**Who and why**

A regional education authority buys teaching robots for its technical schools by open tender. Pupils of 14 and over program a microcontroller, then solder on circuits of their own. It needs a two-wheeled microcontroller robot board: a small driving robot, supplied with controller and rechargeable battery.

**What it must do**

- Carry 0.1 kg on the pupils' soldering area.
- With that load, drive at 0.5 m/s on the level and climb a 1 in 10 ramp.
- Turn round in a lane 220 mm wide.
- Drive for 30 minutes on a charge. Batteries are charged off the robot.
- Offer a clear soldering rectangle of at least 30 × 50 mm on a 2.54 mm grid, open on both faces with the controller fitted.
- Have one switch that stops both wheels, whatever else is plugged in.

**What it must fit**

- The controller follows the open Uno pattern: 68.58 × 53.34 mm, with 28 contacts at 2.54 mm pitch in two rows 48.26 mm apart (8 + 8 and 6 + 6).
- It has a type B USB socket, reachable on the complete robot, and a 5.5 × 2.1 mm barrel jack.
- Pupils plug the controller on and off by hand, pushing with up to 60 N.
- Storage trays allow 130 × 100 × 45 mm per robot.
- Mass ready to drive: 120 g at most.

**Repair and surroundings**

- Schools replace the processor chip, motors, wheels and battery without soldering.
- Dry classrooms, 10 to 35 °C, on tables and smooth floors.
- Lead-free solder throughout.

**Volume and price**

- 2,000 a year, under a four-year contract.
- Tender price of at most €45 with controller and battery, without charger. Price carries most of the award points.

---

**One board or a frame with a board on it**

The soldering area and the motor electronics need a circuit board in any case. I can put it on a separate frame, or let it be the frame. A frame adds a plate, standoffs and screws to every robot and gives the pupils nothing, so at €45 the board is the chassis: FR4, 117 × 69 × 1.6 mm.

Two driven wheels and a ball caster let it spin on the spot. The farthest corner is 90.17 mm ahead of the axle and 34.5 mm to the side, a radius of 96.5 mm. It turns in 193 mm; with a front axle steered to 40° it would sweep about 320 mm.

The controller can't hang below. The motors are there, and the axle is only 5 mm under the board with a 16 mm wheel radius. Standing face up on top, it would need jumper wires. I turn it face down, so its sockets drop straight onto 28 upright pins. It lies crosswise over the axle and leaves the front of the chassis free.

That choice sets the gap between the boards. The sockets are 8.5 mm high and the barrel jack 11 mm. Pin strips with 3 mm insulators give 11.5 mm, so the jack clears the chassis by 0.5 mm; with common 2.54 mm insulators it would almost touch. The jack, 10.5 mm high behind its mouth, also sits over one motor screw. A 1.6 mm pan head there would lift the controller by 0.6 mm, so that screw gets a 0.5 mm wafer head.

**Where the battery goes**

Four rechargeable AA cells weigh about 108 g. With 91 g for the rest, that breaks the 120 g limit. A two-cell lithium pack of 7.4 V and 250 mAh weighs 14 g, for an estimated 105 g in all. On top it would take the soldering area, so it hangs under the controller, 21 mm ahead of the axle. The caster then carries roughly a fifth of the robot's own weight.

**What the load and the ramp ask of the motors**

Loaded, the robot weighs 0.205 × 9.81 = 2.01 N. The payload sits 35.5 mm from the front edge, so the caster takes (90.17 − 35.5) / 82.55 = 66% of it. That makes 0.85 N on the caster and 1.16 N on the wheels.

- Ramp: 2.01 × 0.1 = 0.20 N.
- Ball rubbing in its cup, at a friction of 0.2: 0.17 N.
- Tyres, at 5%: 0.06 N.

The sum is 0.43 N, or 0.43 × 16 / 2 = 3.4 mN m per wheel.

I take N20 gearmotors at 30:1, with 7 mN m rated, 28 at stall and 440 rpm unloaded at 6 V. A 10:1 box would give only about 2.3 mN m. A 100:1 box would turn at 132 rpm, or 0.22 m/s. The wheel overhangs the output bush by 6.25 mm, so even the 1 N that it carries with the payload at one side bends the 3 mm shaft with only about 6 N mm. Each motor draws 0.36 A at stall, against 1 A per channel in the bridge driver.

**Holding a gearbox that has open gears**

An N20 could be held by its two M1.6 face holes, but that needs an upright plate on the board. A U-shaped bracket clamps the gearbox against the chassis instead, and covers the gears. Two 2-56 screws come down into nuts trapped in its ears. Ribs between the brass plates take the push when a wheel is pressed on. The same bracket serves left and right, as do hub and tyre, which keeps the mould count down.

**Plugging on with 60 N**

Sixteen of the 28 pins stand at x = 55.88 mm and take 34 N. With the robot resting on its brackets and caster, the board spans from 7.62 to 81.07 mm, and the moment there is 34 × 48.26 × 25.19 / 73.45 = 563 N mm. Twenty-five 1 mm holes leave 44 mm of width, so the stress is 563 × 6 / (44 × 1.6²) = 30 MPa. FR4 bears several hundred.

If the robot stands on its wheels, about 25 N goes into each gearbox shaft. They aren't meant for that. The controller therefore goes on before the wheels, or later with fingers or a loose bar under both brackets.

**Caster height**

A level chassis would need 10.8 mm of spacers and longer screws. I accept a 4.2° slope with 4.8 mm of spacers, and the same 11.1 mm screw then serves caster and brackets. Split into 3.2 and 1.6 mm, the stack can be changed in steps.

**Making it**

Over four years there are 8,000 robots and 16,000 each of hubs, tyres and brackets. That supports small moulds. Hubs, brackets, spacers and battery holder are injection moulded in ABS, which is enough at 35 °C; they need draft, even walls and shut-offs that lean. The caster cup is acetal, because its fingers must spring and the ball must slide. Tyres are compression-moulded silicone. Both boards are drilled, plated and etched. Motors, ball, fasteners, connectors and chips are bought.

**Wiring, assembly and service**

The pack feeds the slide switch, and the driver takes its motor supply straight from there. The controller is fed through a diode, so an adapter in the jack can't reach the motors. Behind the same diode, a step-down converter feeds the servo pads and the 5 V bus, so nothing wired there can reach them either. It sits in grid holes under the controller. The bus needs the pack or an adapter; USB alone doesn't feed it. Each motor has a keyed two-way plug. The pack's four leads pass under the right motor to their own socket.

The electrical parts are soldered first. Then come the brackets with motors and nuts, the caster, the controller, the pack in its holder and finally the wheels. To change a motor, a school pulls off wheel and controller, unplugs motor and pack and undoes two screws. The processor sits in a socket. Pinching the battery holder's end walls frees it.

**Check against the brief**

- Payload and ramp: met for torque, 3.4 against 7 mN m, or 3.7 with the whole load at the front end of the soldering area. The tyres need a friction of 0.43 / 1.16 = 0.37, or 0.47 / 0.92 = 0.51 with the load at that end; to be tested. With the load in a front corner, the lighter wheel carries only 0.92 / 2 − 0.98 × 29.2 / 83.5 = 0.12 N and would need 0.235 / 0.12 = 2, so it slips on the ramp. That stays open: the authority must be asked whether the load may be kept to the middle, or axle and caster be laid out anew.
- Speed: with the pack down to 6.4 V and about 1.5 V lost in the driver, I work out 0.55 m/s on the level; to be tested. The required 0.5 m/s allows a loss of 1.9 V; beyond that, a MOSFET driver is needed.
- Turning: met, 193 of 220 mm.
- Running time: 0.25 Ah / (0.15 + 0.18 A) is about 45 minutes with both motors at rated torque, before no-load current; to be tested.
- Soldering area: met. Behind the caster, 33 × 58 mm between hole centres is free, without the two bus rows, against 30 × 50 mm.
- Stop switch: met. A 0.25 A servo on the converter, with both motors stalled, brings the pack's current to 0.72 + 0.15 + 0.20 = 1.07 A, too much for a small 1 A switch. This one bears 3 A, against the pack's 2 A, in a body of 12.7 × 6.6 mm.
- Heat: not settled for the servo pads and the 5 V bus; to be tested on a fresh pack. On the controller's regulator, that servo would bring it to about 120 °C inside and could burn a pupil's fingers. The converter leaves the regulator 0.15 of 0.4 A, so in a room at 35 °C it reaches about 35 + 85 × 0.15 / 0.4 = 67 °C on the pack, with 7 V behind the diode, and 35 + 32 × 3 / 2 = 83 °C on a fresh one, with 8 V. A 12 V adapter, less 0.7 V in the controller's own diode, would leave the regulator 6.3 V to turn into heat instead of 2 V: about 35 + 32 × 6.3 / 2 = 136 °C, which could burn fingers again. The jack must therefore get a regulated 7.5 V adapter, and nothing on the robot enforces that. The danger remains until a cut-out behind the jack blocks higher voltages. The 5 V pad behind the controller's power pins still draws on the regulator, so no servo belongs there, and the pad needs a resettable fuse. The converter wants 6.5 V; with the pack below about 6.9 V a servo may weaken.
- Controller pattern: met. The USB shell clears the tyre by about 1.5 mm, and cable grips wider than about 14 mm will touch.
- 60 N push: met only with support under both brackets, missed on the wheels. Each robot is to be packed with a loose beech bar for this, 70 × 14 × 10 mm and not in the model yet, which goes across under the brackets, behind the battery holder. Its middle 46 mm are hollowed by 3 mm for the leads, which hang about 1 mm lower than the brackets. These are 16 + 5 − 12.8 = 8.2 mm off the table, so the bar lifts the wheels about 2 mm clear. In the tray it lies under the soldering area. Whether a push that needs the bar will do is still to be asked of the buyer.
- Size: met, 117 × 90 × 39 mm in a tray of 130 × 100 × 45 mm. Mass: met by estimate, 105 of 120 g.
- Repair without soldering: met, if spare motors and packs come with leads and plug fitted, and spare processors with their firmware loaded. Lead-free solder: met, SAC305. Classroom temperature: met for the plastics, as ABS softens only near 90 °C, and for the pack, which may work up to 60 °C.
- Price: not costed, so €45 isn't shown; parts, boards, moulds and labour must be priced before the tender. The converter, the larger switch and the loose bar add to it. The board as chassis, the shared left and right parts and the absence of encoders serve it.

Trade-offs I accept:

- The jack is behind the right wheel, which must come off to use it.
- The controller's own reset button faces the chassis, so a second one hangs under the rear edge.
- The caster cup's lip is only 2 mm off the floor.
- Brackets and caster are located by their screws alone, which suits hand assembly.

design.py (build123d, millimetres) builds the pieces and their assembly, and ends with product, the parts list, where each made piece names the folder of its shop programs. Its other words: bodies: what moves as one, the first standing still; joins: how the copies of a body hold; joints: a tree, each at 0 in the pose drawn; holds_by: the pair that keeps a setting, or hand, or load; stops: copies that meet at the end of a range; couples: gears, screws, belts and cables; rolls: how it runs on the floor; cables: drawn only; order: each copy with the way it comes from, and how far; show: about six seconds of the product at work; along: threaded on before the wire is fixed; in_place: wound, tied or threaded where it sits; carries: the load of its use; yearly: how many are made in a year; spec: the ratings, loads, sizes and flows of such a product; drives: what moves each axis; tools: tool points with their payload. Part 1 of 2:

FILE: design.py
"""A two-wheeled robot whose chassis is a circuit board, with a Uno controller plugged on face down."""
import math

from build123d import *


# ---------------------------------------------------------------- both boards
BOARD_T = 1.6
PITCH = 2.54
PIN_HOLE, LEAD_HOLE, SMALL_PAD = 1.0, 0.9, 1.5

# ---------------------------------------------------------------- chassis: x from its front edge, y from its centre line, z from its underside
CHASSIS_L, CHASSIS_W = 117, 69
AXLE_X = 90.17
GRID_COLUMNS, GRID_ROWS, GRID_PAD = 31, 26, 1.8
CASTER_CLEARING = (14, 11)  # no grid up to this x, within this y
HEADER_CLEARING = (50, 60, -31, 13)  # x from, x to, y from, y to
USB_CLEARING = (61, 76, 23, 35)  # keeps the pads off the USB shell
BAY_CLEARING = (57, 80, -10.5, 28)  # no holes over the battery
FIELD_X = 35.5  # where the user's circuit sits
BREAKOUT_X = {"digital": 52.07, "analog": 108.2}
SERVO_PADS_AT = (114.3, -28.4)
BATTERY_PADS_AT = (115, 27.5)
REAR_ROW_X = 113.5  # LEDs, resistors and switches
YELLOW_Y, RESISTORS_Y, RED_Y, RESET_Y, SWITCH_Y = -19.4, -10.45, -1.5, 7.25, 18.7
RESISTOR_SPAN = 7.62
DRIVER_X = 91.44
CONVERTER_AT = (66.04, -26.67)  # in holes of the grid, under the controller; leaves room to pinch the battery holder
MOTOR_SOCKET_X, MOTOR_SOCKET_Y = 99.5, 7.8  # to the rear of the motors' outline, so that the longest motor passes socket and plug
BATTERY_AT, BATTERY_SOCKET_AT = (69.3, 8.4), (104.5, 19)  # both beneath the controller, so that the whole field is free

# ---------------------------------------------------------------- controller: Arduino Uno outline, holes and headers, from the corner at the jack
UNO_OUTLINE = [(0, 0), (66.04, 0), (66.04, 2.54), (68.58, 5.08), (68.58, 37.85), (66.04, 40.39), (66.04, 51.82), (64.52, 53.34), (0, 53.34)]
UNO_HOLES, UNO_HOLE = [(13.97, 2.54), (15.24, 50.8), (66.04, 35.56), (66.04, 7.62)], 3.2
UNO_CORNER = (106.68, 34)  # on the chassis
HEADERS = {"power": (6, 39.37, 2.54), "analog": (6, 57.15, 2.54), "high": (8, 32.77, 50.8), "low": (8, 54.61, 50.8)}  # ways, x, y
PROCESSOR_AT, ICSP_AT, USB_AT, JACK_AT = (46.36, 16.38), (64.9, 27.94), (3.3, 38.1), (11, 8.3)
BRIDGE_ICSP_AT, SPARE_CRYSTAL_AT = (18.04, 46.23), (40.15, 24.2)  # empty pads
CRYSTAL_AT, BULK_CAPS_AT = (16.1, 30.7), [(19, 5.6), (26.2, 5.6)]
HEAT_VIAS = [(7.6, 15.3), (6.2, 13.5), (8.1, 13.6), (7.5, 19.2), (8.4, 21.8), (3.7, 13.4), (1.7, 13.7)]  # under the regulator
VIA_HOLE, CRYSTAL_HOLE, CRYSTAL_SPAN = 0.6, 0.8, 4.88  # HC-49
SOLDER_LINKS_AT = [(11.3, 39.8), (30.2, 30.2)]
LONG_PAD = (SMALL_PAD, 2.9)

# ---------------------------------------------------------------- wheel
WHEEL_D, WHEEL_W, WHEEL_FACE_Y = 32, 6.5, 45
WHEEL_ANGLE = 72  # of the shaft's flat
RIM_D, WINDOW_D, BOSS_D = 26, 23, 6.4
SPOKES, SPOKE_ROOT, SPOKE_FLARE = 3, 0.6, 10  # a spoke's sides, SPOKE_ROOT apart on the axis, open by SPOKE_FLARE each
WINDOW_CORNER, HUB_EDGE, HUB_SLIT = 1.8, 0.4, 1.0
HUB_GRIP, HUB_LEAD_IN = 0.04, 0.3  # the D bore is this much under the shaft; its flat carries the torque
NOSE_D = 5  # the boss runs on inward, and stops on the end of the shaft's flat
CRUSH, CRUSH_RIB_D, RIB_LEAD_IN = 0.2, 0.6, 0.3  # crush ribs give twice the tolerance of a moulding
HUB_RIBS, HUB_RIB_L = 4, 4  # at the inner end of the bore
BEAD_H, BEAD_ROOT, BEAD_TOP = 0.7, 2.6, 1.2  # keeps the tyre on the rim
SPOKE_POCKET_R, SPOKE_POCKET_D, SPOKE_POCKET_DEEP = 10.2, 2.4, 5  # cored from the inner face
TYRE_W, TYRE_SHOULDER, TYRE_CROWN = 6.3, 0.8, 1.2
TYRE_STRETCH = 0.9  # its bore is drawn free, 3.5% under the rim, and its tread as fitted
RIBS, GROOVE_W, GROOVE_DEEP = 90, 0.45, 0.3
DRAFT, ROOT_RADIUS = 1, 0.4
SHUT_OFF = 3  # the lean of an edge along which a mould's halves shut on each other
SLIT_TAPER = 2  # from the slit's slanted parting, which leaves 0.6 of draft

# ---------------------------------------------------------------- N20 gearmotor: z along the shaft from the gearbox's face
MOTOR_W, MOTOR_H, MOTOR_FACE_Y = 12, 10, 34.9
SHAFT_D, SHAFT_FLAT, SHAFT_L, FLAT_FROM = 3, 2.5, 9.3, 1
BUSH_D, BUSH_OUT = 3.9, 0.6
FACE_HOLE, FACE_HOLE_SPAN = 1.6, 9  # M1.6
PLATE_T, PLATE_CORNER, MIDDLE_PLATE_Z, GEARBOX_L = 0.8, 0.8, -5.2, 9
POST_AT, POST_D, POST_NECK, POST_HEAD = (3.7, 3), 2.4, 1.6, 2.2
FIRST_PIN, THIRD_PIN, AXLE_D = (-3, 2), (3, -2), 1
PLAY, END_PLAY = 0.04, 0.05
MODULE, PRESSURE_ANGLE, BACKLASH, PINION_SHIFT = 0.15, 20, 0.015, 0.5
MOTOR_PINION, FIRST_GEAR, SECOND_GEAR, THIRD_GEAR, OUTPUT_GEAR = 16, (31, 14), (33, 13), (35, 14), 34  # teeth: wheel, pinion; 29.86 : 1
GEAR_Z = {"output": (-2.45, -0.9), "third pinion": (-2.6, -0.85), "third wheel": (-3.55, -2.6), "second pinion": (-3.7, -2.5), "second wheel": (-4.7, -3.7),
          "first pinion": (-7.1, -3.65), "first wheel": (-8, -7.1), "motor pinion": (-8.1, -6.8)}
GEAR_HUB_D = 1.6
CAN_L, CAN_H, CAN_WALL, CAN_FLOOR, CAN_BOSS = 13.8, 9.9, 0.4, 0.8, 4
CAP_T, CAP_BOSS_D, CAP_BOSS_L, ROTOR_BUSH_D, ROTOR_BUSH_L = 1.2, 5, 1.2, 3, 1.4
TAB_SPAN, TAB_W, TAB_T, TAB_OUT = 7, 1.5, 0.3, 1.5
MAGNET_Z, MAGNET_BORE, MAGNET_W = (-19.6, -10.6), 8.6, 6.6
CORE_Z, CORE_D, POLE_W, COIL_OUT = (-18.2, -12), 8.2, 1.2, 1
COMMUTATOR_Z, COMMUTATOR_D, BRUSH_T = (-22.6, -19.8), 2.2, 0.1
MOTOR_SCREW_HEAD = 2.5
CAN_END = -GEARBOX_L - CAN_L
TAB_END = CAN_END - CAP_T - TAB_OUT
NOSE_L = WHEEL_FACE_Y - WHEEL_W - MOTOR_FACE_Y - FLAT_FROM
BORE_PARTING = HUB_LEAD_IN + RIB_LEAD_IN - WHEEL_W / 2 - NOSE_L  # the hub's bore is parted at the lead-in of its crush ribs

# ---------------------------------------------------------------- motor bracket: takes the 12 x 10 N20 gearbox
BRACKET_W, BRACKET_H, BRACKET_CORNER = 15.4, 12.8, 0.8
BRACKET_L, BRACKET_WALL = 11.5, 1.6
BRACKET_PLAY, FLOOR_PLAY, BRACKET_DRAFT = 0.35, 0.1, 0.5
FLOOR_RIB_X, FLOOR_RIB_W = 4.4, 0.4  # crush ribs that press the gearbox plates to the chassis
BRACKET_SCREW_SPAN, BRACKET_SCREW_BACK = 18.2, 4.5
EAR_W, EAR_T, NUT_SEAT = 6.6, 4, 2.2
LOCATING_RIB_W, LOCATING_RIB_H, LOCATING_PLAY = 0.75, 0.7, 0.2  # stand between the gearbox plates
BRACKET_LEAD_IN, LEAD_IN_ANGLE = 0.5, 30
MOUTH_BREAK = 0.1  # a chamfer round both ends of the channel; it widens toward the seat by SHUT_OFF
WALL_RIB_L, NUT_RIBS = 6, 3  # crush ribs keep motor and nuts in the bracket until it is screwed on

# ---------------------------------------------------------------- caster
CASTER_X, CASTER_SCREW_SPAN = 7.62, 13.46
BALL_D, CASTER_H = 9.5, 10.2  # ball and cup, without the spacers
CUP_D, CUP_H, CUP_FLANGE, CUP_EAR_D = 12.2, 7.7, 2.2, 5.6
SOCKET_D, SOCKET_RISE, MOUTH_D, SEAT_D = 9.7, 0.08, 9.22, 4
CUP_GAP, CUP_SLIT, CUP_LEAD_IN = 4.6, 1.0, 0.25
THIN_SPACER, THICK_SPACER, SPACER_BORE = 1.6, 3.2, 7
BALL_Z = CASTER_H - BALL_D / 2

# ---------------------------------------------------------------- battery: two 502030 cells and their protection board, in a holder that snaps into the chassis; z from the holder's rim
BATTERY, PAD, PAD_SQUEEZE = (20, 33, 10), (16, 26, 1.5), 0.5  # the foam pad keeps the pack still, and gives as it swells
BAY_ROOM = 0.5  # round the pack; the pinched end walls take 0.3 of it
HOLDER_WALL, HOLDER_BEND, HOLDER_DRAFT = 1.2, 0.6, 0.5
HOLDER_FLOOR = 1.8  # roots the end walls, so that the pad's push leaves the hooks in their catch
CORNER_GAP, LEAD_GAP, END_WALL_W = 1.5, 7, 20.4  # the gaps free both end walls as springs
HOOK_W, HOOK_BARB, HOOK_LAND, HOOK_TIP, HOOK_RAMP = 2.6, 0.6, 0.3, 0.8, 30  # the ramp in degrees
HOOK_SPAN, HOOK_PLAY, HOOK_SLOT_W, RIM_PLAY = 17.6, 0.1, 2.2, 0.2  # the right pair of hooks straddles the USB shell
KEY_L, KEY_H, KEY_PLAY, KEY_LEAD_IN = 3, 1.6, 0.4, 0.3  # two keys locate the holder
BAY_W, BAY_L, BAY_H = BATTERY[0] + 2 * BAY_ROOM, BATTERY[1] + 2 * BAY_ROOM, BATTERY[2] + PAD[2] - PAD_SQUEEZE - RIM_PLAY
HOOK_CATCH = BOARD_T + RIM_PLAY

# ---------------------------------------------------------------- 2-56 UNC pan head screws and nuts (ASME B18.6.3)
SCREW_D, SCREW_PITCH, SCREW_L, SCREW_HOLE = 2.18, 0.454, 11.1, 2.4
HEAD_D, HEAD_H = 4.2, 1.6
WAFER_H = 0.5  # the screw under the jack: on a pan head the jack would lift the controller by 0.6
NUT_AF, SMALL_NUT_AF, NUT_H, NUT_PLAY = 4.76, 3.97, 1.6, 0.2

# ---------------------------------------------------------------- connectors, chips and switches: each seats on z = 0, its leads toward -z
PIN, PIN_OUT, TAIL, BAR_H = 0.64, 6, 3, 2.54  # 2.54 pin header
STRIP_BAR_H = 3  # the strips that carry the controller: jack and USB shell clear the chassis and its screws by 0.5
SOCKET_H, SOCKET_W, CONTACT_W, CONTACT_GRIP = 8.5, 2.5, 1.1, 0.04
FLAT_LEAD, SOCKET_TAIL, LEG_TAIL = (0.5, 0.3), 3.4, 4.4
DIP_ROWS, DIP_W, DIP_H, DIP_STAND, DIP_SHOULDER = 7.62, 6.4, 3.3, 0.4, 1.4  # JEDEC MS-001
DIP_SOCKET_W, DIP_SOCKET_H = 10, 4.4
PROCESSOR_PINS, DRIVER_PINS = 28, 16
CONVERTER_SIZE, CONVERTER_PINS_IN = (11.7, 7.6, 10.2), 2  # its three pins stand this far in from one side
USB_W, USB_H, USB_FRONT, USB_BACK, USB_SHEET = 12, 10.9, -9.6, 6.6, 0.35  # USB type B
USB_STRAP, USB_FLANGE, USB_FLAP_GAP, SEAM = 2, 1.3, 0.5, 0.12
USB_MOUTH, USB_TONGUE, USB_DEEP = (8.45, 7.78), (5.6, 3.2), 8.9
USB_PINS = [(4.71, -1.25), (4.71, 1.25), (2.71, 1.25), (2.71, -1.25)]  # VBUS, D-, D+, ground
USB_LEG, USB_LEG_SPAN, USB_LEG_HOLE, USB_LEG_PAD = (1.6, USB_SHEET), 12.04, 2.3, 3.4
JACK_W, JACK_H, JACK_FRONT, JACK_BLOCK, JACK_BACK = 9, 11, -13.6, 3.5, 0.8  # DC-005, for a 5.5 x 2.1 plug; it feeds the controller and the 5 V bus, and the right wheel comes off to reach it
JACK_AXIS, JACK_BACK_H, JACK_MOUTH, JACK_PIN, JACK_DEEP = 6.5, 10.5, 6.3, 2, 9.5
JACK_TABS, JACK_TAB, JACK_HOLE, JACK_PAD = [(0, 0), (-6, 0), (-3, -4.7)], (0.4, 2.2), 2.6, 4.6
LED_D, LED_H, LED_FLANGE, LED_LEAD, LED_LEAD_L = 5, 8.6, 5.8, 0.5, 2.9
SWITCH_L, SWITCH_W, SWITCH_H, SWITCH_TAIL = 12.7, 6.6, 7, 5.4
SWITCH_PITCH, SWITCH_LEAD, SWITCH_HOLE, SWITCH_PAD = 4.7, (0.5, 1.2), 1.5, 2.4
LEVER, LEVER_OUT, SWITCH_TRAVEL = 2, 2, 2.5
BUTTON_W, BUTTON_BODY_H, BUTTON_H, BUTTON_D, BUTTON_TRAVEL = 6, 3.6, 5, 3.5, 0.25
BUTTON_SPAN = (6.5, 4.5)  # Omron B3F
PH_PITCH, PH_LEAD, MOTOR_WAYS, BATTERY_WAYS = 2, 0.5, 2, 4  # JST PH
PH_PLUG, PH_GRIP, PH_ENTRY = (2.7, 3.3, 6.8), (3.9, 4.5, 0.8), 4.5  # each length is beyond the span of the pins
PH_SOCKET, PH_SURFACE_SOCKET = (3.9, 4.5, 6), (5.95, 5, 6.6)  # B2B-PH-K and B4B-PH-SM4
PH_FOOT, PH_ANCHOR, PH_ANCHOR_SPAN = 4.3, (0.6, 2.4, 3), 10.8
FILLET_H, FILLET_FOOT = 1.1, 0.25  # solder joints
MOTOR_LEAD_D, BATTERY_LEAD_D = 0.9, 1.0
LEAD_EXIT_Y, LEAD_EXIT_Z, LEAD_SPACING, LEAD_CROSSING_Z = 20.9, -9.2, 1.1, -11  # the pack's leads pass beneath the right motor
LEAD_BEND = 4

UP = (Align.CENTER, Align.CENTER, Align.MIN)
DOWN = (Align.CENTER, Align.CENTER, Align.MAX)


# ================================================================ where things sit
def row(count, y=0):
    """Places at the header pitch along x, centred."""
    return [((k - (count - 1) / 2) * PITCH, y) for k in range(count)]


def dip_pins(count):
    """A dual in-line package's pins, from pin 1."""
    return row(count // 2, -DIP_ROWS / 2) + row(count // 2, DIP_ROWS / 2)[::-1]


def ph_pins(ways):
    return [((k - (ways - 1) / 2) * PH_PITCH, 0) for k in range(ways)]


def on_top(x, y, turn=0):
    return Location((x, y, BOARD_T), (0, 0, turn))


def below(x, y, turn=0):
    return Location((x, y, 0), (180, 0, 0)) * Rot(0, 0, turn)


def spots(seat, points):
    """Where a part's points lie on the board that it seats on."""
    return [(round(p.X, 3), round(p.Y, 3)) for p in ((seat * Pos(*point)).position for point in points)]


SIX_PINS = [(x, y) for x, _ in row(3) for y in (-PITCH / 2, PITCH / 2)]
BUTTON_PINS = [(i * BUTTON_SPAN[0] / 2, j * BUTTON_SPAN[1] / 2) for j in (-1, 1) for i in (-1, 1)]
PH_ANCHORS = [(end * PH_ANCHOR_SPAN / 2, 0) for end in (-1, 1)]
CRYSTAL_PINS = [(end * CRYSTAL_SPAN / 2, 0) for end in (-1, 1)]
SWITCH_PINS = [(k * SWITCH_PITCH, 0) for k in (-1, 0, 1)]
USB_LEGS = [(0, side * USB_LEG_SPAN / 2) for side in (-1, 1)]
JACK_TAB_SEATS = [Location(JACK_TABS[1]), Location(JACK_TABS[2], 90)]

# on the controller
SOCKET_SEATS = {name: on_top(x, y) for name, (_, x, y) in HEADERS.items()}
PROCESSOR_SEAT, ICSP_SEAT, BRIDGE_ICSP_SEAT = on_top(*PROCESSOR_AT, 180), on_top(*ICSP_AT, -90), on_top(*BRIDGE_ICSP_AT, 180)
USB_SEAT, JACK_SEAT = on_top(*USB_AT), on_top(*JACK_AT)
SOCKET_PADS = {name: spots(SOCKET_SEATS[name], row(ways)) for name, (ways, _, _) in HEADERS.items()}

# on the chassis
UNO_SEAT = Plane((*UNO_CORNER, 2 * BOARD_T + STRIP_BAR_H + SOCKET_H), x_dir=(0, -1, 0), z_dir=(0, 0, -1)).location
STRIP_SEATS = {name: on_top(*spots(UNO_SEAT, [(x, y)])[0], -90) for name, (_, x, y) in HEADERS.items()}
STRIP_PADS = {name: spots(UNO_SEAT, pads) for name, pads in SOCKET_PADS.items()}
BREAKOUT_PADS = {name: [(BREAKOUT_X["digital" if x < AXLE_X else "analog"], y) for x, y in pads] for name, pads in STRIP_PADS.items()}
DRIVER_SEAT, CONVERTER_SEAT = below(DRIVER_X, 0), below(*CONVERTER_AT)
YELLOW_SEAT, RED_SEAT = below(REAR_ROW_X, YELLOW_Y, 90), below(REAR_ROW_X, RED_Y, 90)
BUTTON_SEAT, SWITCH_SEAT = below(REAR_ROW_X, RESET_Y, 90), below(REAR_ROW_X, SWITCH_Y, -90)
BATTERY_SEAT, BATTERY_SOCKET_SEAT = below(*BATTERY_AT), below(*BATTERY_SOCKET_AT, -90)
HOOKS = [(0, 1), (-HOOK_SPAN / 2, -1), (HOOK_SPAN / 2, -1)]  # x, and which end wall
KEYS = [(side * (BAY_W + HOLDER_WALL) / 2, 0) for side in (-1, 1)]
HOLDER_SLOTS = {  # size in x and y: places
    (HOOK_W + HOOK_SLOT_W, HOOK_SLOT_W): spots(BATTERY_SEAT, [(x, end * (BAY_L / 2 + HOLDER_WALL + HOOK_PLAY - HOOK_SLOT_W / 2)) for x, end in HOOKS]),
    (HOLDER_WALL + KEY_PLAY, KEY_L + KEY_PLAY): spots(BATTERY_SEAT, KEYS),
}
SERVO_PADS, BATTERY_PADS = spots(on_top(*SERVO_PADS_AT, 90), SIX_PINS), spots(on_top(*BATTERY_PADS_AT, -90), row(2))
RESISTOR_PADS = [[(REAR_ROW_X + x, RESISTORS_Y + end * RESISTOR_SPAN / 2) for end in (-1, 1)] for x, _ in row(2)]
SIDES = {"left": -1, "right": 1}
MOTOR_SOCKET_SEATS = {name: below(MOTOR_SOCKET_X, side * MOTOR_SOCKET_Y, 90) for name, side in SIDES.items()}
MOTOR_PADS = {name: spots(seat, ph_pins(MOTOR_WAYS)) for name, seat in MOTOR_SOCKET_SEATS.items()}
MOTOR_SEATS = [Plane((AXLE_X, side * MOTOR_FACE_Y, -MOTOR_H / 2), x_dir=(-side, 0, 0), z_dir=(0, side, 0)).location for side in SIDES.values()]
BRACKET_SEATS = [Plane((AXLE_X, side * MOTOR_FACE_Y, 0), x_dir=(side, 0, 0), z_dir=(0, 0, -1)).location for side in SIDES.values()]
EAR_HOLES = [(end * BRACKET_SCREW_SPAN / 2, BRACKET_SCREW_BACK) for end in (-1, 1)]
BRACKET_SCREWS = [spot for seat in BRACKET_SEATS for spot in spots(seat, EAR_HOLES)]
CASTER_HOLES = [(0, side * CASTER_SCREW_SPAN / 2) for side in (-1, 1)]
CASTER_SEAT = below(CASTER_X, 0)
CUP_SEAT = CASTER_SEAT * Pos(0, 0, THICK_SPACER + THIN_SPACER)
CASTER_SCREWS = spots(CASTER_SEAT, CASTER_HOLES)
BUS_Y = (GRID_ROWS - 1) * PITCH / 2  # the outer rows of the grid: ground on the left, 5 V on the right


def grid_pads():
    """The prototyping field."""
    pads = []
    for x in (PITCH * (column + 1) for column in range(GRID_COLUMNS)):
        for y, _ in row(GRID_ROWS):
            at_caster = x < CASTER_CLEARING[0] and abs(y) < CASTER_CLEARING[1]
            cleared = any(x0 < x < x1 and y0 < y < y1 for x0, x1, y0, y1 in (HEADER_CLEARING, USB_CLEARING, BAY_CLEARING))
            at_screw = any(math.dist((x, y), screw) < HEAD_D - 0.5 for screw in BRACKET_SCREWS) and not math.isclose(y, -BUS_Y)
            if not (at_caster or cleared or at_screw):
                pads.append((round(x, 2), round(y, 2)))
    return pads


def flat(lists):
    return [item for items in lists for item in items]


# The robot stands on both tyres and the ball, so the chassis slopes toward the caster.
WHEELBASE, BALL_BELOW_AXLE = AXLE_X - CASTER_X, THICK_SPACER + THIN_SPACER + BALL_Z - MOTOR_H / 2
SLOPE = math.degrees(math.asin((WHEEL_D - BALL_D) / 2 / math.hypot(WHEELBASE, BALL_BELOW_AXLE)) - math.atan2(BALL_BELOW_AXLE, WHEELBASE))
CHASSIS = Pos(0, 0, WHEEL_D / 2) * Rot(0, -SLOPE, 0) * Pos(-AXLE_X, 0, MOTOR_H / 2)
UNO = CHASSIS * UNO_SEAT
MOTORS = [CHASSIS * seat for seat in MOTOR_SEATS]


def meshed(at, teeth, angle, other_at, other_teeth):
    """The angle at which the other gear's gaps take this gear's teeth."""
    line = math.degrees(math.atan2(other_at[1] - at[1], other_at[0] - at[0]))
    return line + 180 + 180 / other_teeth - (angle - line) * teeth / other_teeth


THIRD_ANGLE = meshed((0, 0), OUTPUT_GEAR, WHEEL_ANGLE, THIRD_PIN, THIRD_GEAR[1])
SECOND_ANGLE = meshed(THIRD_PIN, THIRD_GEAR[0], THIRD_ANGLE, (0, 0), SECOND_GEAR[1])
FIRST_ANGLE = meshed((0, 0), SECOND_GEAR[0], SECOND_ANGLE, FIRST_PIN, FIRST_GEAR[1])
ROTOR_ANGLE = meshed(FIRST_PIN, FIRST_GEAR[0], FIRST_ANGLE, (0, 0), MOTOR_PINION)
POSTS = [POST_AT, (-POST_AT[0], -POST_AT[1])]
FACE_HOLES = [(end * FACE_HOLE_SPAN / 2, 0) for end in (-1, 1)]


# ================================================================ made pieces
def make_chassis_board():
    """Bare, without its vias"""
    holes = {
        SCREW_HOLE: BRACKET_SCREWS + CASTER_SCREWS,
        PIN_HOLE: grid_pads() + flat(STRIP_PADS.values()) + flat(BREAKOUT_PADS.values()) + SERVO_PADS + BATTERY_PADS + spots(BUTTON_SEAT, BUTTON_PINS),
        LEAD_HOLE: spots(DRIVER_SEAT, dip_pins(DRIVER_PINS)) + spots(YELLOW_SEAT, row(2)) + spots(RED_SEAT, row(2)) + flat(MOTOR_PADS.values()) + flat(RESISTOR_PADS),
        SWITCH_HOLE: spots(SWITCH_SEAT, SWITCH_PINS),
    }
    with BuildPart() as board:
        with BuildSketch():
            Rectangle(CHASSIS_L, CHASSIS_W, align=(Align.MIN, Align.CENTER))
        extrude(amount=BOARD_T)
        for d, places in holes.items():
            with Locations(*places):
                Cylinder(d / 2, 3 * BOARD_T, mode=Mode.SUBTRACT)
        with BuildSketch():
            for size, places in HOLDER_SLOTS.items():
                with Locations(*places):
                    SlotOverall(max(size), min(size), rotation=90 * (size[1] > size[0]))
        extrude(amount=BOARD_T, mode=Mode.SUBTRACT)
    return board.part


def make_controller_board():
    """Bare, without its signal vias"""
    holes = {
        UNO_HOLE: UNO_HOLES,
        PIN_HOLE: spots(ICSP_SEAT, SIX_PINS) + spots(BRIDGE_ICSP_SEAT, SIX_PINS),
        LEAD_HOLE: flat(SOCKET_PADS.values()) + spots(PROCESSOR_SEAT, dip_pins(PROCESSOR_PINS)) + spots(USB_SEAT, USB_PINS),
        USB_LEG_HOLE: spots(USB_SEAT, USB_LEGS),
        JACK_HOLE: spots(JACK_SEAT, JACK_TABS),
        CRYSTAL_HOLE: spots(on_top(*CRYSTAL_AT), CRYSTAL_PINS) + spots(on_top(*SPARE_CRYSTAL_AT), CRYSTAL_PINS),
        VIA_HOLE: HEAT_VIAS,
    }
    with BuildPart() as board:
        with BuildSketch():
            Polygon(*UNO_OUTLINE, align=None)
        extrude(amount=BOARD_T)
        for d, places in holes.items():
            with Locations(*places):
                Cylinder(d / 2, 3 * BOARD_T, mode=Mode.SUBTRACT)
    return board.part


def d_section(d, over_flat):
    """A round with its flat toward +x."""
    with BuildSketch() as section:
        Circle(d / 2)
        with Locations((over_flat - d / 2, 0)):
            Rectangle(d, d, align=(Align.MIN, Align.CENTER), mode=Mode.SUBTRACT)
    return section.sketch


def crush_rib(length):
    """Runs up from its pointed end."""
    with BuildPart() as rib:
        Cone(CRUSH_RIB_D / 4, CRUSH_RIB_D / 2, RIB_LEAD_IN, align=UP)
        with Locations((0, 0, RIB_LEAD_IN)):
            Cylinder(CRUSH_RIB_D / 2, length - RIB_LEAD_IN, align=UP)
    return rib.part


def rib_offset(size):
    """From the middle of a part of this size to the axis of a crush rib that grips it."""
    return (size - CRUSH + CRUSH_RIB_D) / 2


def slit_half(side):
    """The hub's slit on the outer (1) or inner (-1) side of its parting, which slants from the bore's parting out to the boss's waist."""
    parting = Plane((-BOSS_D / 2, 0, 0), x_dir=(0, 1, 0), z_dir=(-BORE_PARTING, 0, (BOSS_D - SHAFT_D) / 2))
    with BuildPart() as slit:
        with BuildSketch(parting):
            Rectangle(HUB_SLIT, 3 * WHEEL_W)
        extrude(amount=side * BOSS_D, taper=-SLIT_TAPER)
        Box(BOSS_D, BOSS_D, 2 * WHEEL_W, align=(Align.MAX, Align.CENTER, Align.CENTER), mode=Mode.INTERSECT)
    return slit.part


def make_wheel_hub():
    half, rim = WHEEL_W / 2, RIM_D / 2
    inner_end = -half - NOSE_L
    spoke_end = SPOKE_ROOT / 2 + rim * math.tan(math.radians(SPOKE_FLARE))
    with BuildSketch() as windows:
        Circle(WINDOW_D / 2)
        Circle(BOSS_D / 2, mode=Mode.SUBTRACT)
        with PolarLocations(0, SPOKES):
            Polygon((0, -SPOKE_ROOT / 2), (rim, -spoke_end), (rim, spoke_end), (0, SPOKE_ROOT / 2), align=None, mode=Mode.SUBTRACT)
        fillet(windows.vertices(), WINDOW_CORNER)
    with BuildPart() as hub:
        with BuildSketch():
            Circle(rim)
            add(windows.sketch, mode=Mode.SUBTRACT)
        extrude(amount=half)
        draft(hub.faces().filter_by(Plane.XY, reverse=True), Plane.XY, DRAFT)
        fillet(flat(wire.edges() for wire in hub.faces().sort_by(Axis.Z)[-1].inner_wires()), HUB_EDGE)
        with BuildSketch(Plane.XZ):  # the tyre's bead
            Polygon((rim - 0.5, 0), (rim + BEAD_H, 0), (rim + BEAD_H - 0.02, BEAD_TOP / 2), (rim - 0.5, BEAD_ROOT / 2 + 0.5), align=None)
        revolve(axis=Axis.Z)
        mirror(about=Plane.XY)
        with BuildSketch(Plane.XY.offset(-half)):
            Circle(NOSE_D / 2)
        extrude(amount=-NOSE_L, taper=DRAFT)
        # bore for the 3 mm D shaft of an N20 gearmotor; its flat stays square at the mouth, as the stop
        extrude(d_section(SHAFT_D - HUB_GRIP, SHAFT_FLAT - HUB_GRIP), amount=inner_end, both=True, mode=Mode.SUBTRACT)
        chamfer(hub.faces().sort_by(Axis.Z)[0].inner_wires()[0].edges().filter_by(GeomType.CIRCLE), HUB_LEAD_IN)
        step = 360 / (HUB_RIBS + 1)  # crush ribs round the bore, none on the flat
        with Locations((0, 0, inner_end + HUB_LEAD_IN)), PolarLocations(rib_offset(SHAFT_D), HUB_RIBS, step, HUB_RIBS * step):
            add(crush_rib(HUB_RIB_L))
        for side in (1, -1):  # the slit lets the boss spring
            add(slit_half(side), mode=Mode.SUBTRACT)
        with BuildSketch(Plane.XY.offset(-half)):
            with PolarLocations(SPOKE_POCKET_R, SPOKES):
                Circle(SPOKE_POCKET_D / 2)
        extrude(amount=SPOKE_POCKET_DEEP, taper=DRAFT, mode=Mode.SUBTRACT)
    return hub.part


def make_tyre():
    half, seat, tread = TYRE_W / 2, (RIM_D - TYRE_STRETCH) / 2, WHEEL_D / 2
    lip = seat - half * math.tan(math.radians(DRAFT))
    with BuildPart() as tyre:
        with BuildSketch(Plane.XZ) as section:
            with BuildLine():
                Polyline((tread - TYRE_CROWN, half), (lip, half), (seat, BEAD_ROOT / 2 + 0.05), (seat + BEAD_H + 0.05, BEAD_TOP / 2 + 0.05),
                         (seat + BEAD_H + 0.05, -BEAD_TOP / 2 - 0.05), (seat, -BEAD_ROOT / 2 - 0.05), (lip, -half), (tread - TYRE_CROWN, -half))
                ThreePointArc((tread - TYRE_CROWN, -half), (tread, 0), (tread - TYRE_CROWN, half))
            make_face()
            fillet(section.vertices().group_by(Axis.X)[-1], TYRE_SHOULDER)
        revolve(axis=Axis.Z)
        with BuildPart(mode=Mode.PRIVATE) as groove:  # follows the crown, across the tread
            with BuildSketch(Plane.XZ):
                with BuildLine():
                    edge = tread - TYRE_CROWN - GROOVE_DEEP / 2
                    ThreePointArc((edge, -half), (tread - GROOVE_DEEP, 0), (edge, half))
                    Polyline((edge, half), (tread + 1, half), (tread + 1, -half), (edge, -half))
                make_face()
            extrude(amount=GROOVE_W / 2, both=True)
        with PolarLocations(0, RIBS, start_angle=180 / RIBS):
            add(groove.part, mode=Mode.SUBTRACT)
    return tyre.part


def bracket_mouths():
    """The outline of the channel's chamfer on each end face of the bracket, facing outward."""
    height = MOTOR_H + FLOOR_PLAY + MOUTH_BREAK
    top = (MOTOR_W + BRACKET_PLAY) / 2 - height * math.tan(math.radians(BRACKET_DRAFT)) + MOUTH_BREAK
    foot = top + (height + BRACKET_WALL) * math.tan(math.radians(SHUT_OFF))  # runs out past the seat
    with BuildSketch(Plane.XY.rotated((90 - BRACKET_DRAFT, 0, 0))) as mouth:
        Polygon((foot, -BRACKET_WALL), (top, height), (-top, height), (-foot, -BRACKET_WALL), align=None)
    return [mouth.sketch, Pos(0, BRACKET_L) * Rot(0, 0, 180) * mouth.sketch]


def make_motor_bracket():
    """Stands on the chassis at z = 0; the gearbox's face lies at y = 0."""
    depth = MOTOR_H + FLOOR_PLAY
    ribs = [PLATE_T + LOCATING_PLAY + LOCATING_RIB_W / 2, -MIDDLE_PLATE_Z - LOCATING_PLAY - LOCATING_RIB_W / 2]
    with BuildPart() as bracket:
        with BuildSketch():
            Rectangle(BRACKET_W, BRACKET_L, align=(Align.CENTER, Align.MIN))
        extrude(amount=BRACKET_H, taper=BRACKET_DRAFT)
        fillet(bracket.faces().sort_by(Axis.Z)[-1].edges().filter_by(Axis.Y), BRACKET_CORNER)
        with BuildSketch():  # ears
            with Locations((0, BRACKET_SCREW_BACK)):
                SlotCenterToCenter(BRACKET_SCREW_SPAN, EAR_W)
        extrude(amount=EAR_T, taper=DRAFT)
        with BuildSketch() as channel:  # for the gearbox
            with Locations((0, BRACKET_L / 2)):
                Rectangle(MOTOR_W + BRACKET_PLAY, BRACKET_L + 2)
            with Locations(*[(side * (MOTOR_W + BRACKET_PLAY) / 2, y) for side in (-1, 1) for y in ribs]):
                Rectangle(2 * LOCATING_RIB_H, LOCATING_RIB_W, mode=Mode.SUBTRACT)
        extrude(amount=depth, taper=BRACKET_DRAFT, mode=Mode.SUBTRACT)
        fillet(bracket.edges().filter_by_position(Axis.Z, depth - 0.01, depth + 0.01).filter_by(Axis.Y), ROOT_RADIUS)
        with BuildSketch(Plane.XY.offset(BRACKET_LEAD_IN)):  # walls and ribs lead it in
            offset(channel.sketch, -0.05, kind=Kind.INTERSECTION)
        extrude(amount=-BRACKET_LEAD_IN, taper=-LEAD_IN_ANGLE, mode=Mode.SUBTRACT)
        for mouth in bracket_mouths():
            extrude(mouth, amount=-BRACKET_WALL / 2, taper=45, mode=Mode.SUBTRACT)
        with Locations(*[(side * rib_offset(MOTOR_W), PLATE_T / 2 - MIDDLE_PLATE_Z, depth - WALL_RIB_L) for side in (-1, 1)]):  # crush ribs that grip the middle plate
            add(crush_rib(WALL_RIB_L))
        with BuildSketch(Plane.XZ.offset(-2 * MOUTH_BREAK)):  # crush ribs on the floor
            with GridLocations(2 * FLOOR_RIB_X, 0, 2, 1):
                Polygon((0, MOTOR_H - CRUSH), (FLOOR_RIB_W / 2, depth), (-FLOOR_RIB_W / 2, depth), align=None)
        extrude(amount=-GEARBOX_L)
        with BuildSketch(Plane.XY.offset(BRACKET_H)):  # the floor is cored to an even wall
            with Locations((0, BRACKET_L / 2)):
                RectangleRounded(BRACKET_W - 2 * BRACKET_WALL, BRACKET_L - 2 * BRACKET_WALL, 1)
        extrude(amount=depth + BRACKET_WALL - BRACKET_H, taper=DRAFT, mode=Mode.SUBTRACT)
        with BuildSketch(Plane.XY.offset(NUT_SEAT)):  # nut traps
            with Locations(*EAR_HOLES):
                RegularPolygon((SMALL_NUT_AF + NUT_PLAY) / 2, 6, major_radius=False, rotation=30)
        extrude(amount=BRACKET_H, taper=-BRACKET_DRAFT, mode=Mode.SUBTRACT)
        for x, y in EAR_HOLES:
            with BuildPart(mode=Mode.SUBTRACT):  # the trap's lead-in, outside the wall
                with BuildSketch(Plane.XY.offset(EAR_T - BRACKET_LEAD_IN)):
                    with Locations((x, y)):
                        RegularPolygon((SMALL_NUT_AF + NUT_PLAY) / 2, 6, major_radius=False, rotation=30)
                extrude(amount=BRACKET_LEAD_IN, taper=-LEAD_IN_ANGLE)
                Box(BRACKET_W, 2 * BRACKET_L, BRACKET_H, align=UP, mode=Mode.SUBTRACT)
            with Locations(Location((x, y, NUT_SEAT + NUT_H), (180, 0, 180 * (x < 0)))), PolarLocations(rib_offset(SMALL_NUT_AF), NUT_RIBS):
                add(crush_rib(NUT_H))
        with Locations(*EAR_HOLES):
            Cylinder(SCREW_HOLE / 2, NUT_SEAT, align=UP, mode=Mode.SUBTRACT)
    return bracket.part


def caster_outline():
    """The cup's flange and the spacers: a round, an ear at each screw, and tangents between them."""
    big, small = CUP_D / 2, CUP_EAR_D / 2
    rise = (big - small) / (CASTER_SCREW_SPAN / 2)
    run = math.sqrt(1 - rise ** 2)
    at_cup, at_ear = (big * run, big * rise), (small * run, CASTER_SCREW_SPAN / 2 + small * rise)
    with BuildSketch() as outline:
        with BuildLine():
            for s in (1, -1):
                ThreePointArc((s * at_cup[0], -s * at_cup[1]), (s * big, 0), (s * at_cup[0], s * at_cup[1]))
                Line((s * at_cup[0], s * at_cup[1]), (s * at_ear[0], s * at_ear[1]))
                ThreePointArc((s * at_ear[0], s * at_ear[1]), (0, s * (CASTER_SCREW_SPAN / 2 + small)), (-s * at_ear[0], s * at_ear[1]))
                Line((-s * at_ear[0], s * at_ear[1]), (-s * at_cup[0], s * at_cup[1]))
        make_face()
    return outline.sketch


def make_caster_cup():
    centre, r = BALL_Z + SOCKET_RISE, SOCKET_D / 2
    seat_z, mouth_z = centre - math.sqrt(r ** 2 - (SEAT_D / 2) ** 2), centre + math.sqrt(r ** 2 - (MOUTH_D / 2) ** 2)
    flare = (CUP_H - CUP_FLANGE) * math.tan(math.radians(DRAFT))
    with BuildPart() as cup:
        with BuildSketch():
            Circle(CUP_D / 2)
        extrude(amount=CUP_H, taper=DRAFT)
        for plane, wide in ((Plane.XZ, CUP_GAP), (Plane.YZ, CUP_SLIT)):  # room for the screw heads, and a slit: four sprung fingers
            with BuildSketch(plane) as gap:
                Polygon((wide / 2, CUP_FLANGE), (wide / 2 + flare, CUP_H), (-wide / 2 - flare, CUP_H), (-wide / 2, CUP_FLANGE), align=None)
                fillet(gap.vertices().group_by(Axis.Y)[0], ROOT_RADIUS)
            extrude(amount=CUP_D, both=True, mode=Mode.SUBTRACT)
        extrude(caster_outline(), amount=CUP_FLANGE, taper=DRAFT)
        with BuildSketch(Plane.XZ):  # socket for a 9.5 ball, with its lip and lead-in
            with BuildLine():
                Polyline((SEAT_D / 2, seat_z), (SEAT_D / 2, 0), (0, 0), (0, CUP_H), (MOUTH_D / 2 + CUP_LEAD_IN, CUP_H), (MOUTH_D / 2, mouth_z))
                ThreePointArc((MOUTH_D / 2, mouth_z), (r, centre), (SEAT_D / 2, seat_z))
            make_face()
        revolve(axis=Axis.Z, mode=Mode.SUBTRACT)
        with Locations(*CASTER_HOLES):
            Cylinder(SCREW_HOLE / 2, CUP_FLANGE, align=UP, mode=Mode.SUBTRACT)
    return cup.part


def spacer(thickness):
    with BuildPart() as plate:
        extrude(caster_outline(), amount=thickness, taper=DRAFT)
        with BuildSketch():
            Circle(SPACER_BORE / 2)
            with Locations(*CASTER_HOLES):
                Circle(SCREW_HOLE / 2)
        extrude(amount=thickness, taper=-DRAFT, mode=Mode.SUBTRACT)
    return plate.part


def make_thin_spacer():
    return spacer(THIN_SPACER)


def make_thick_spacer():
    return spacer(THICK_SPACER)


def open_corners():
    """Cut from the holder's corners; one is longer, and lets the pack's leads out."""
    with BuildPart() as corners:
        with BuildSketch():
            for side, end, gap in ((-1, -1, CORNER_GAP), (-1, 1, CORNER_GAP), (1, 1, CORNER_GAP), (1, -1, LEAD_GAP)):
                with Locations((side * (END_WALL_W / 2 + HOLDER_WALL), end * (BAY_L / 2 + HOLDER_WALL))):
                    Rectangle(2 * HOLDER_WALL, 2 * (HOLDER_WALL + gap))
        extrude(amount=BAY_H + HOLDER_FLOOR, taper=-SHUT_OFF)
    return corners.part


def make_battery_holder():
    """Pushes on with 8 N; a pinch of 7 N on its end walls draws the hooks out of the chassis."""
    inside, outside = BAY_L / 2, BAY_L / 2 + HOLDER_WALL
    tip = -HOOK_CATCH - HOOK_LAND - (HOLDER_WALL + HOOK_BARB - HOOK_TIP) / math.tan(math.radians(HOOK_RAMP))
    with BuildPart() as holder:
        with BuildSketch():
            Rectangle(BAY_W + 2 * HOLDER_WALL, BAY_L + 2 * HOLDER_WALL)
        extrude(amount=BAY_H + HOLDER_FLOOR, taper=HOLDER_DRAFT)
        fillet(holder.edges().group_by(Axis.Z)[-1], HOLDER_WALL + HOLDER_BEND)
        with BuildSketch():
            Rectangle(BAY_W, BAY_L)
        extrude(amount=BAY_H, taper=HOLDER_DRAFT, mode=Mode.SUBTRACT)
        fillet(holder.edges().filter_by_position(Axis.Z, BAY_H - 0.01, BAY_H + 0.01), HOLDER_BEND)
        add(open_corners(), mode=Mode.SUBTRACT)
        for x, end in HOOKS:
            with BuildSketch(Plane.YZ.offset(x)):
                with BuildLine():
                    Polyline([(end * y, z) for y, z in [(inside, 0), (outside, 0), (outside, -HOOK_CATCH), (outside + HOOK_BARB, -HOOK_CATCH),
                                                        (outside + HOOK_BARB, -HOOK_CATCH - HOOK_LAND), (inside + HOOK_TIP, tip), (inside, tip)]], close=True)
                make_face()
            extrude(amount=HOOK_W / 2, both=True)
        with BuildSketch():
            with Locations(*KEYS):
                SlotOverall(KEY_L, HOLDER_WALL, rotation=90)
        extrude(amount=-KEY_H)
        chamfer(holder.edges().filter_by_position(Axis.Z, -KEY_H - 0.01, -KEY_H + 0.01), KEY_LEAD_IN)
    return holder.part


# ================================================================ bought: ball and fasteners
def make_caster_ball():
    with BuildPart() as ball:
        Sphere(BALL_D / 2)
    return ball.part


def make_screw():
    with BuildPart() as screw:
        with BuildSketch(Plane.XZ):
            with BuildLine():
                Polyline((HEAD_D / 4, HEAD_H), (0, HEAD_H), (0, -SCREW_L), (SCREW_D / 2 - 0.25, -SCREW_L), (SCREW_D / 2, 0.25 - SCREW_L), (SCREW_D / 2, 0), (HEAD_D / 2, 0), (HEAD_D / 2, 0.4 * HEAD_H))
                RadiusArc((HEAD_D / 2, 0.4 * HEAD_H), (HEAD_D / 4, HEAD_H), -HEAD_D / 3)
            make_face()
        revolve(axis=Axis.Z)
        for plane in (Plane.XZ, Plane.YZ):  # cross recess
            with BuildSketch(plane):
                Polygon((-1.2, HEAD_H), (-0.4, 0.4), (0.4, 0.4), (1.2, HEAD_H), align=None)
            extrude(amount=0.25, both=True, mode=Mode.SUBTRACT)
    return screw.part


def nut(across_flats):
    r = across_flats / 2
    with BuildPart() as body:
        with BuildSketch(Plane.XZ):
            Polygon((SCREW_D / 2, 0), (r - 0.05, 0), (1.2 * r, 0.3), (1.2 * r, NUT_H - 0.3), (r - 0.05, NUT_H), (SCREW_D / 2, NUT_H), align=None)
        revolve(axis=Axis.Z)
        with BuildSketch():
            RegularPolygon(r, 6, major_radius=False, rotation=30)
        extrude(amount=NUT_H, mode=Mode.INTERSECT)
    return body.part


def make_wafer_screw():
    with BuildPart() as screw:
        Cylinder(HEAD_D / 2, WAFER_H, align=UP)
        Cylinder(SCREW_D / 2, SCREW_L, align=DOWN)
        chamfer([screw.edges().sort_by(Axis.Z)[end] for end in (0, -1)], 0.2)
        for plane in (Plane.XZ, Plane.YZ):  # cross recess
            with BuildSketch(plane):
                Polygon((-0.9, WAFER_H), (-0.3, -0.4), (0.3, -0.4), (0.9, WAFER_H), align=None)
            extrude(amount=0.2, both=True, mode=Mode.SUBTRACT)
    return screw.part


def make_caster_nut():
    return nut(NUT_AF)


def make_bracket_nut():
    return nut(SMALL_NUT_AF)


# ================================================================ bought: the gearmotor's parts
def gear_section(teeth, shift=0):
    """Involute teeth, the first on +x."""
    angle = math.radians(PRESSURE_ANGLE)
    pitch = MODULE * teeth / 2
    base, tip, root = pitch * math.cos(angle), pitch + MODULE * (1 + shift), pitch - MODULE * (1.25 - shift)
    start = max(base, root)

    def flank(tooth, r, side):
        roll = math.acos(min(base / r, 1))
        half = (math.pi / 2 + 2 * shift * math.tan(angle) - BACKLASH / MODULE) / teeth + math.tan(angle) - angle - math.tan(roll) + roll
        at = 2 * math.pi * tooth / teeth + side * half
        return r * math.cos(at), r * math.sin(at)

    edges = []
    for k in range(teeth):
        for side in (-1, 1):
            edges.append(Edge.make_three_point_arc(*(flank(k, r, side) for r in (start, (start + tip) / 2, tip))))
            if root < base:
                edges.append(Edge.make_line(flank(k, root, side), flank(k, base, side)))
        edges += [Edge.make_line(flank(k, tip, -1), flank(k, tip, 1)), Edge.make_line(flank(k, root, 1), flank(k + 1, root, -1))]
    return Face(Wire(edges))


def gear(levels, hub, bore):
    """Toothed levels (name, teeth, shift) on a hub (z from, z to)."""
    with BuildPart() as wheel:
        for name, teeth, shift in levels:
            low, high = GEAR_Z[name]
            with BuildSketch(Plane.XY.offset(low)):
                add(gear_section(teeth, shift))
            extrude(amount=high - low)
        with Locations((0, 0, hub[0])):
            Cylinder(GEAR_HUB_D / 2 - 0.05, hub[1] - hub[0], align=UP)
        Cylinder(bore / 2, 2 * GEARBOX_L, mode=Mode.SUBTRACT)
    return wheel.part


def make_first_gear():
    return gear([("first wheel", FIRST_GEAR[0], 0), ("first pinion", FIRST_GEAR[1], PINION_SHIFT)], (PLATE_T - GEARBOX_L + END_PLAY, -PLATE_T - END_PLAY), AXLE_D + PLAY)


def make_second_gear():
    return gear([("second wheel", SECOND_GEAR[0], 0), ("second pinion", SECOND_GEAR[1], 0)], (MIDDLE_PLATE_Z + END_PLAY, GEAR_Z["second pinion"][1]), AXLE_D + PLAY)

def make_third_gear():
    return gear([("third wheel", THIRD_GEAR[0], 0), ("third pinion", THIRD_GEAR[1], 0)], (MIDDLE_PLATE_Z + END_PLAY, -PLATE_T - END_PLAY), AXLE_D + PLAY)


def make_motor_pinion():
    return gear([("motor pinion", MOTOR_PINION, PINION_SHIFT)], GEAR_Z["motor pinion"], AXLE_D)


def make_output_shaft():
    low, high = GEAR_Z["output"]
    with BuildPart() as shaft:
        with Locations((0, 0, SHAFT_L)):
            Cylinder(SHAFT_D / 2, SHAFT_L - high, align=DOWN)
        chamfer(shaft.edges().sort_by(Axis.Z)[-1], 0.2)
        with Locations((SHAFT_FLAT - SHAFT_D / 2, 0, FLAT_FROM)):
            Box(SHAFT_D, SHAFT_D, SHAFT_L, align=(Align.MIN, Align.CENTER, Align.MIN), mode=Mode.SUBTRACT)
        with BuildSketch(Plane.XY.offset(low)):
            add(gear_section(OUTPUT_GEAR))
        extrude(amount=high - low)
        with Locations((0, 0, low)):  # journal: carries the second gear and runs in the middle plate
            Cylinder(AXLE_D / 2, low - MIDDLE_PLATE_Z + PLATE_T, align=DOWN)
    return shaft.part


def gearbox_plate(top, holes, notch=False):
    with BuildPart() as plate:
        with BuildSketch(Plane.XY.offset(top)):
            RectangleRounded(MOTOR_W, MOTOR_H, PLATE_CORNER)
            for d, places in holes:
                with Locations(*places):
                    Circle(d / 2, mode=Mode.SUBTRACT)
            if notch:  # passes the first gear's long pinion
                with Locations((FIRST_PIN[0] + 1.6, FIRST_PIN[1] - 1.6)):
                    RectangleRounded(MOTOR_W, MOTOR_H, PLATE_CORNER, align=(Align.MAX, Align.MIN), mode=Mode.SUBTRACT)
        extrude(amount=-PLATE_T)
    return plate.part


def make_face_plate():
    return gearbox_plate(0, [(BUSH_D, [(0, 0)]), (POST_NECK, POSTS), (AXLE_D, [FIRST_PIN, THIRD_PIN]), (FACE_HOLE, FACE_HOLES)])


def make_middle_plate():
    return gearbox_plate(MIDDLE_PLATE_Z, [(AXLE_D + PLAY, [(0, 0)]), (POST_D, POSTS), (AXLE_D, [THIRD_PIN])], notch=True)


def make_rear_plate():
    top = PLATE_T - GEARBOX_L
    with BuildPart() as plate:
        add(gearbox_plate(top, [(CAN_BOSS, [(0, 0)]), (POST_NECK, POSTS), (AXLE_D, [FIRST_PIN, THIRD_PIN]), (FACE_HOLE + 0.1, FACE_HOLES)]))
        with Locations(*[(x, y, top) for x, y in FACE_HOLES]):
            Cone(FACE_HOLE / 2, MOTOR_SCREW_HEAD / 2, (MOTOR_SCREW_HEAD - FACE_HOLE) / 2, align=DOWN, mode=Mode.SUBTRACT)
    return plate.part


def make_gearbox_post():
    with BuildPart() as post:
        Cylinder(POST_NECK / 2, GEARBOX_L, align=DOWN)
        with Locations((0, 0, -GEARBOX_L / 2)):
            Cylinder(POST_D / 2, GEARBOX_L - 2 * PLATE_T)
        Cone(POST_HEAD / 2, POST_NECK / 2, 0.15, align=UP)  # staked over the face plate
        with Locations((0, 0, 0.15)):
            Cone(0.2, 0.6, 0.4, align=DOWN, mode=Mode.SUBTRACT)
    return post.part


def make_gear_pin():
    with BuildPart() as pin:
        Cylinder(AXLE_D / 2, GEARBOX_L, align=DOWN)
    return pin.part


def make_output_bush():
    with BuildPart() as bush:
        with BuildSketch(Plane.XY.offset(BUSH_OUT)):
            Circle(BUSH_D / 2)
            Circle((SHAFT_D + PLAY) / 2, mode=Mode.SUBTRACT)
        extrude(amount=-BUSH_OUT - PLATE_T - END_PLAY)
    return bush.part


def make_motor_screw():
    with BuildPart() as screw:
        Cylinder(FACE_HOLE / 2, PLATE_T + CAN_FLOOR + 0.4, align=DOWN)
        Cone(FACE_HOLE / 2, MOTOR_SCREW_HEAD / 2, (MOTOR_SCREW_HEAD - FACE_HOLE) / 2, align=DOWN)
        Box(1.4, 0.3, 0.8, mode=Mode.SUBTRACT)
        Box(0.3, 1.4, 0.8, mode=Mode.SUBTRACT)
    return screw.part


def can_section(inset=0):
    with BuildSketch() as section:
        Circle(MOTOR_W / 2 - inset)
        Rectangle(2 * MOTOR_W, CAN_H - 2 * inset, mode=Mode.INTERSECT)
    return section.sketch


def make_motor_can():
    with BuildPart() as can:
        with BuildSketch(Plane.XY.offset(CAN_END)):
            add(can_section())
        extrude(amount=CAN_L)
        fillet(can.edges().group_by(Axis.Z)[-1], CAN_WALL)
        with BuildSketch(Plane.XY.offset(CAN_END)):
            add(can_section(CAN_WALL))
        extrude(amount=CAN_L - CAN_FLOOR, mode=Mode.SUBTRACT)
        with Locations((0, 0, -GEARBOX_L)):
            Cylinder(CAN_BOSS / 2, ROTOR_BUSH_L - CAN_FLOOR, align=UP)
            Cylinder(ROTOR_BUSH_D / 2, 2 * ROTOR_BUSH_L, mode=Mode.SUBTRACT)
            with Locations(*FACE_HOLES):
                Cylinder(FACE_HOLE / 2, CAN_FLOOR, align=DOWN, mode=Mode.SUBTRACT)
        for side in (-1, 1):  # beads in the flats, beside the magnets
            with BuildSketch(Plane.XZ.offset(side * CAN_H / 2)):
                with Locations(*[(x, sum(MAGNET_Z) / 2) for x in (-1.8, 1.8)]):
                    SlotOverall(4.5, 0.8, rotation=90)
            extrude(amount=CAN_WALL / 2, both=True, mode=Mode.SUBTRACT)
    return can.part


def make_motor_magnet():
    with BuildPart() as magnet:
        with BuildSketch(Plane.XY.offset(MAGNET_Z[0])):
            Circle(MOTOR_W / 2 - CAN_WALL)
            Circle(MAGNET_BORE / 2, mode=Mode.SUBTRACT)
            Rectangle(MOTOR_W, MAGNET_W, align=(Align.MIN, Align.CENTER), mode=Mode.INTERSECT)
        extrude(amount=MAGNET_Z[1] - MAGNET_Z[0])
    return magnet.part


def make_rotor_bush():
    with BuildPart() as bush:
        with BuildSketch():
            Circle(ROTOR_BUSH_D / 2)
            Circle((AXLE_D + PLAY) / 2, mode=Mode.SUBTRACT)
        extrude(amount=-ROTOR_BUSH_L)
    return bush.part


def make_end_cap():
    with BuildPart() as cap:
        with BuildSketch(Plane.XY.offset(CAN_END)):  # spigot in the can
            add(can_section(CAN_WALL))
            add(can_section(CAN_WALL + 0.7), mode=Mode.SUBTRACT)
        extrude(amount=2)
        with BuildSketch(Plane.XY.offset(CAN_END)):
            add(can_section())
        extrude(amount=-CAP_T)
        with Locations((0, 0, CAN_END)):
            Cylinder(CAP_BOSS_D / 2, CAP_T + CAP_BOSS_L, align=DOWN)
            Cylinder(ROTOR_BUSH_D / 2, ROTOR_BUSH_L, align=DOWN, mode=Mode.SUBTRACT)
            Cylinder(AXLE_D / 2 + 0.2, CAP_T + CAP_BOSS_L, align=DOWN, mode=Mode.SUBTRACT)
            with GridLocations(TAB_SPAN, 0, 2, 1):
                Box(TAB_T, TAB_W, CAP_T, align=DOWN, mode=Mode.SUBTRACT)
    return cap.part


def make_brush():
    """A solder tab and the leaf that bears on the commutator."""
    reach = COMMUTATOR_D / 2 - 0.02
    with BuildPart() as brush:
        with BuildSketch(Plane.YZ.offset(TAB_SPAN / 2)):
            with Locations((0, TAB_END)):
                RectangleRounded(TAB_W, CAN_END + 1.8 - TAB_END, 0.4, align=(Align.CENTER, Align.MIN))
            with Locations((0, TAB_END + TAB_W / 2)):
                Circle(0.35, mode=Mode.SUBTRACT)
            with Locations((0, CAN_END + 1.2)):
                Rectangle(reach + BRUSH_T, 1.2, align=(Align.MIN, Align.CENTER))
        extrude(amount=TAB_T / 2, both=True)
        with Locations((TAB_SPAN / 2, reach, CAN_END + 1.2)):
            Box(TAB_SPAN / 2 + 0.6, BRUSH_T, 1.2, align=(Align.MAX, Align.MIN, Align.CENTER))
    return brush.part


def make_rotor_core():
    """Shaft and three-pole lamination stack."""
    top = GEAR_Z["motor pinion"][1] + 0.2
    with BuildPart() as core:
        with BuildSketch(Plane.XY.offset(CORE_Z[0])):
            Circle(CORE_D / 2)
            Circle(CORE_D / 2 - 0.6, mode=Mode.SUBTRACT)
            with PolarLocations(CORE_D / 2, 3, start_angle=60):
                Rectangle(2, 1.2, mode=Mode.SUBTRACT)
            with PolarLocations(0, 3):
                Rectangle(CORE_D / 2 - 0.3, POLE_W, align=(Align.MIN, Align.CENTER))
            Circle(1.1)
        extrude(amount=CORE_Z[1] - CORE_Z[0])
        with Locations((0, 0, top)):
            Cylinder(AXLE_D / 2, top - CAN_END + CAP_T + 0.8, align=DOWN)
        with Locations((0, 0, CORE_Z[1])):  # thrust sleeve
            Cylinder(0.9, -GEARBOX_L - CAN_FLOOR - END_PLAY - CORE_Z[1], align=UP)
    return core.part


def make_rotor_winding():
    """One of the three coils."""
    with BuildPart() as coil:
        with BuildSketch(Plane.YZ.offset(1.3)):
            with Locations((0, sum(CORE_Z) / 2)):
                RectangleRounded(POLE_W + 2 * COIL_OUT, CORE_Z[1] - CORE_Z[0] + 2 * COIL_OUT, COIL_OUT)
                Rectangle(POLE_W, CORE_Z[1] - CORE_Z[0], mode=Mode.SUBTRACT)
        extrude(amount=1.75)
    return coil.part


def make_commutator():
    with BuildPart() as commutator:
        with BuildSketch(Plane.XY.offset(COMMUTATOR_Z[0])):
            Circle(COMMUTATOR_D / 2)
            Circle(AXLE_D / 2, mode=Mode.SUBTRACT)
            with PolarLocations(COMMUTATOR_D / 2, 3):
                Rectangle(0.5, 0.15, mode=Mode.SUBTRACT)
        extrude(amount=COMMUTATOR_Z[1] - COMMUTATOR_Z[0])
    return commutator.part


# ================================================================ bought: connectors, chips, lamps and switches
def leads(places, section, low, high):
    with BuildPart() as metal:
        with BuildSketch(Plane.XY.offset(low)):
            with Locations(*places):
                Rectangle(*section)
        extrude(amount=high - low)
    return metal.part


def lead(section, low, high):
    return leads([(0, 0)], section, low, high)


def header_bar(places, high):
    half, notch = PITCH / 2, 0.4
    with BuildPart() as bar:
        with BuildSketch():
            with Locations(*places):
                Polygon(*[(i * a, j * b) for i, j in ((1, 1), (-1, 1), (-1, -1), (1, -1)) for a, b in [(half + 0.01, half - notch), (half - notch, half + 0.01)][::i * j]], align=None)
                Rectangle(PIN - CONTACT_GRIP, PIN - CONTACT_GRIP, mode=Mode.SUBTRACT)
        extrude(amount=high)
    return bar.part


def header_pin(bar):
    with BuildPart() as pin:
        add(lead((PIN, PIN), -TAIL, bar + PIN_OUT))
        chamfer(pin.edges().group_by(Axis.Z)[-1], 0.4, 0.15)
    return pin.part


def make_strip_pin():
    return header_pin(STRIP_BAR_H)


def make_icsp_pin():
    return header_pin(BAR_H)
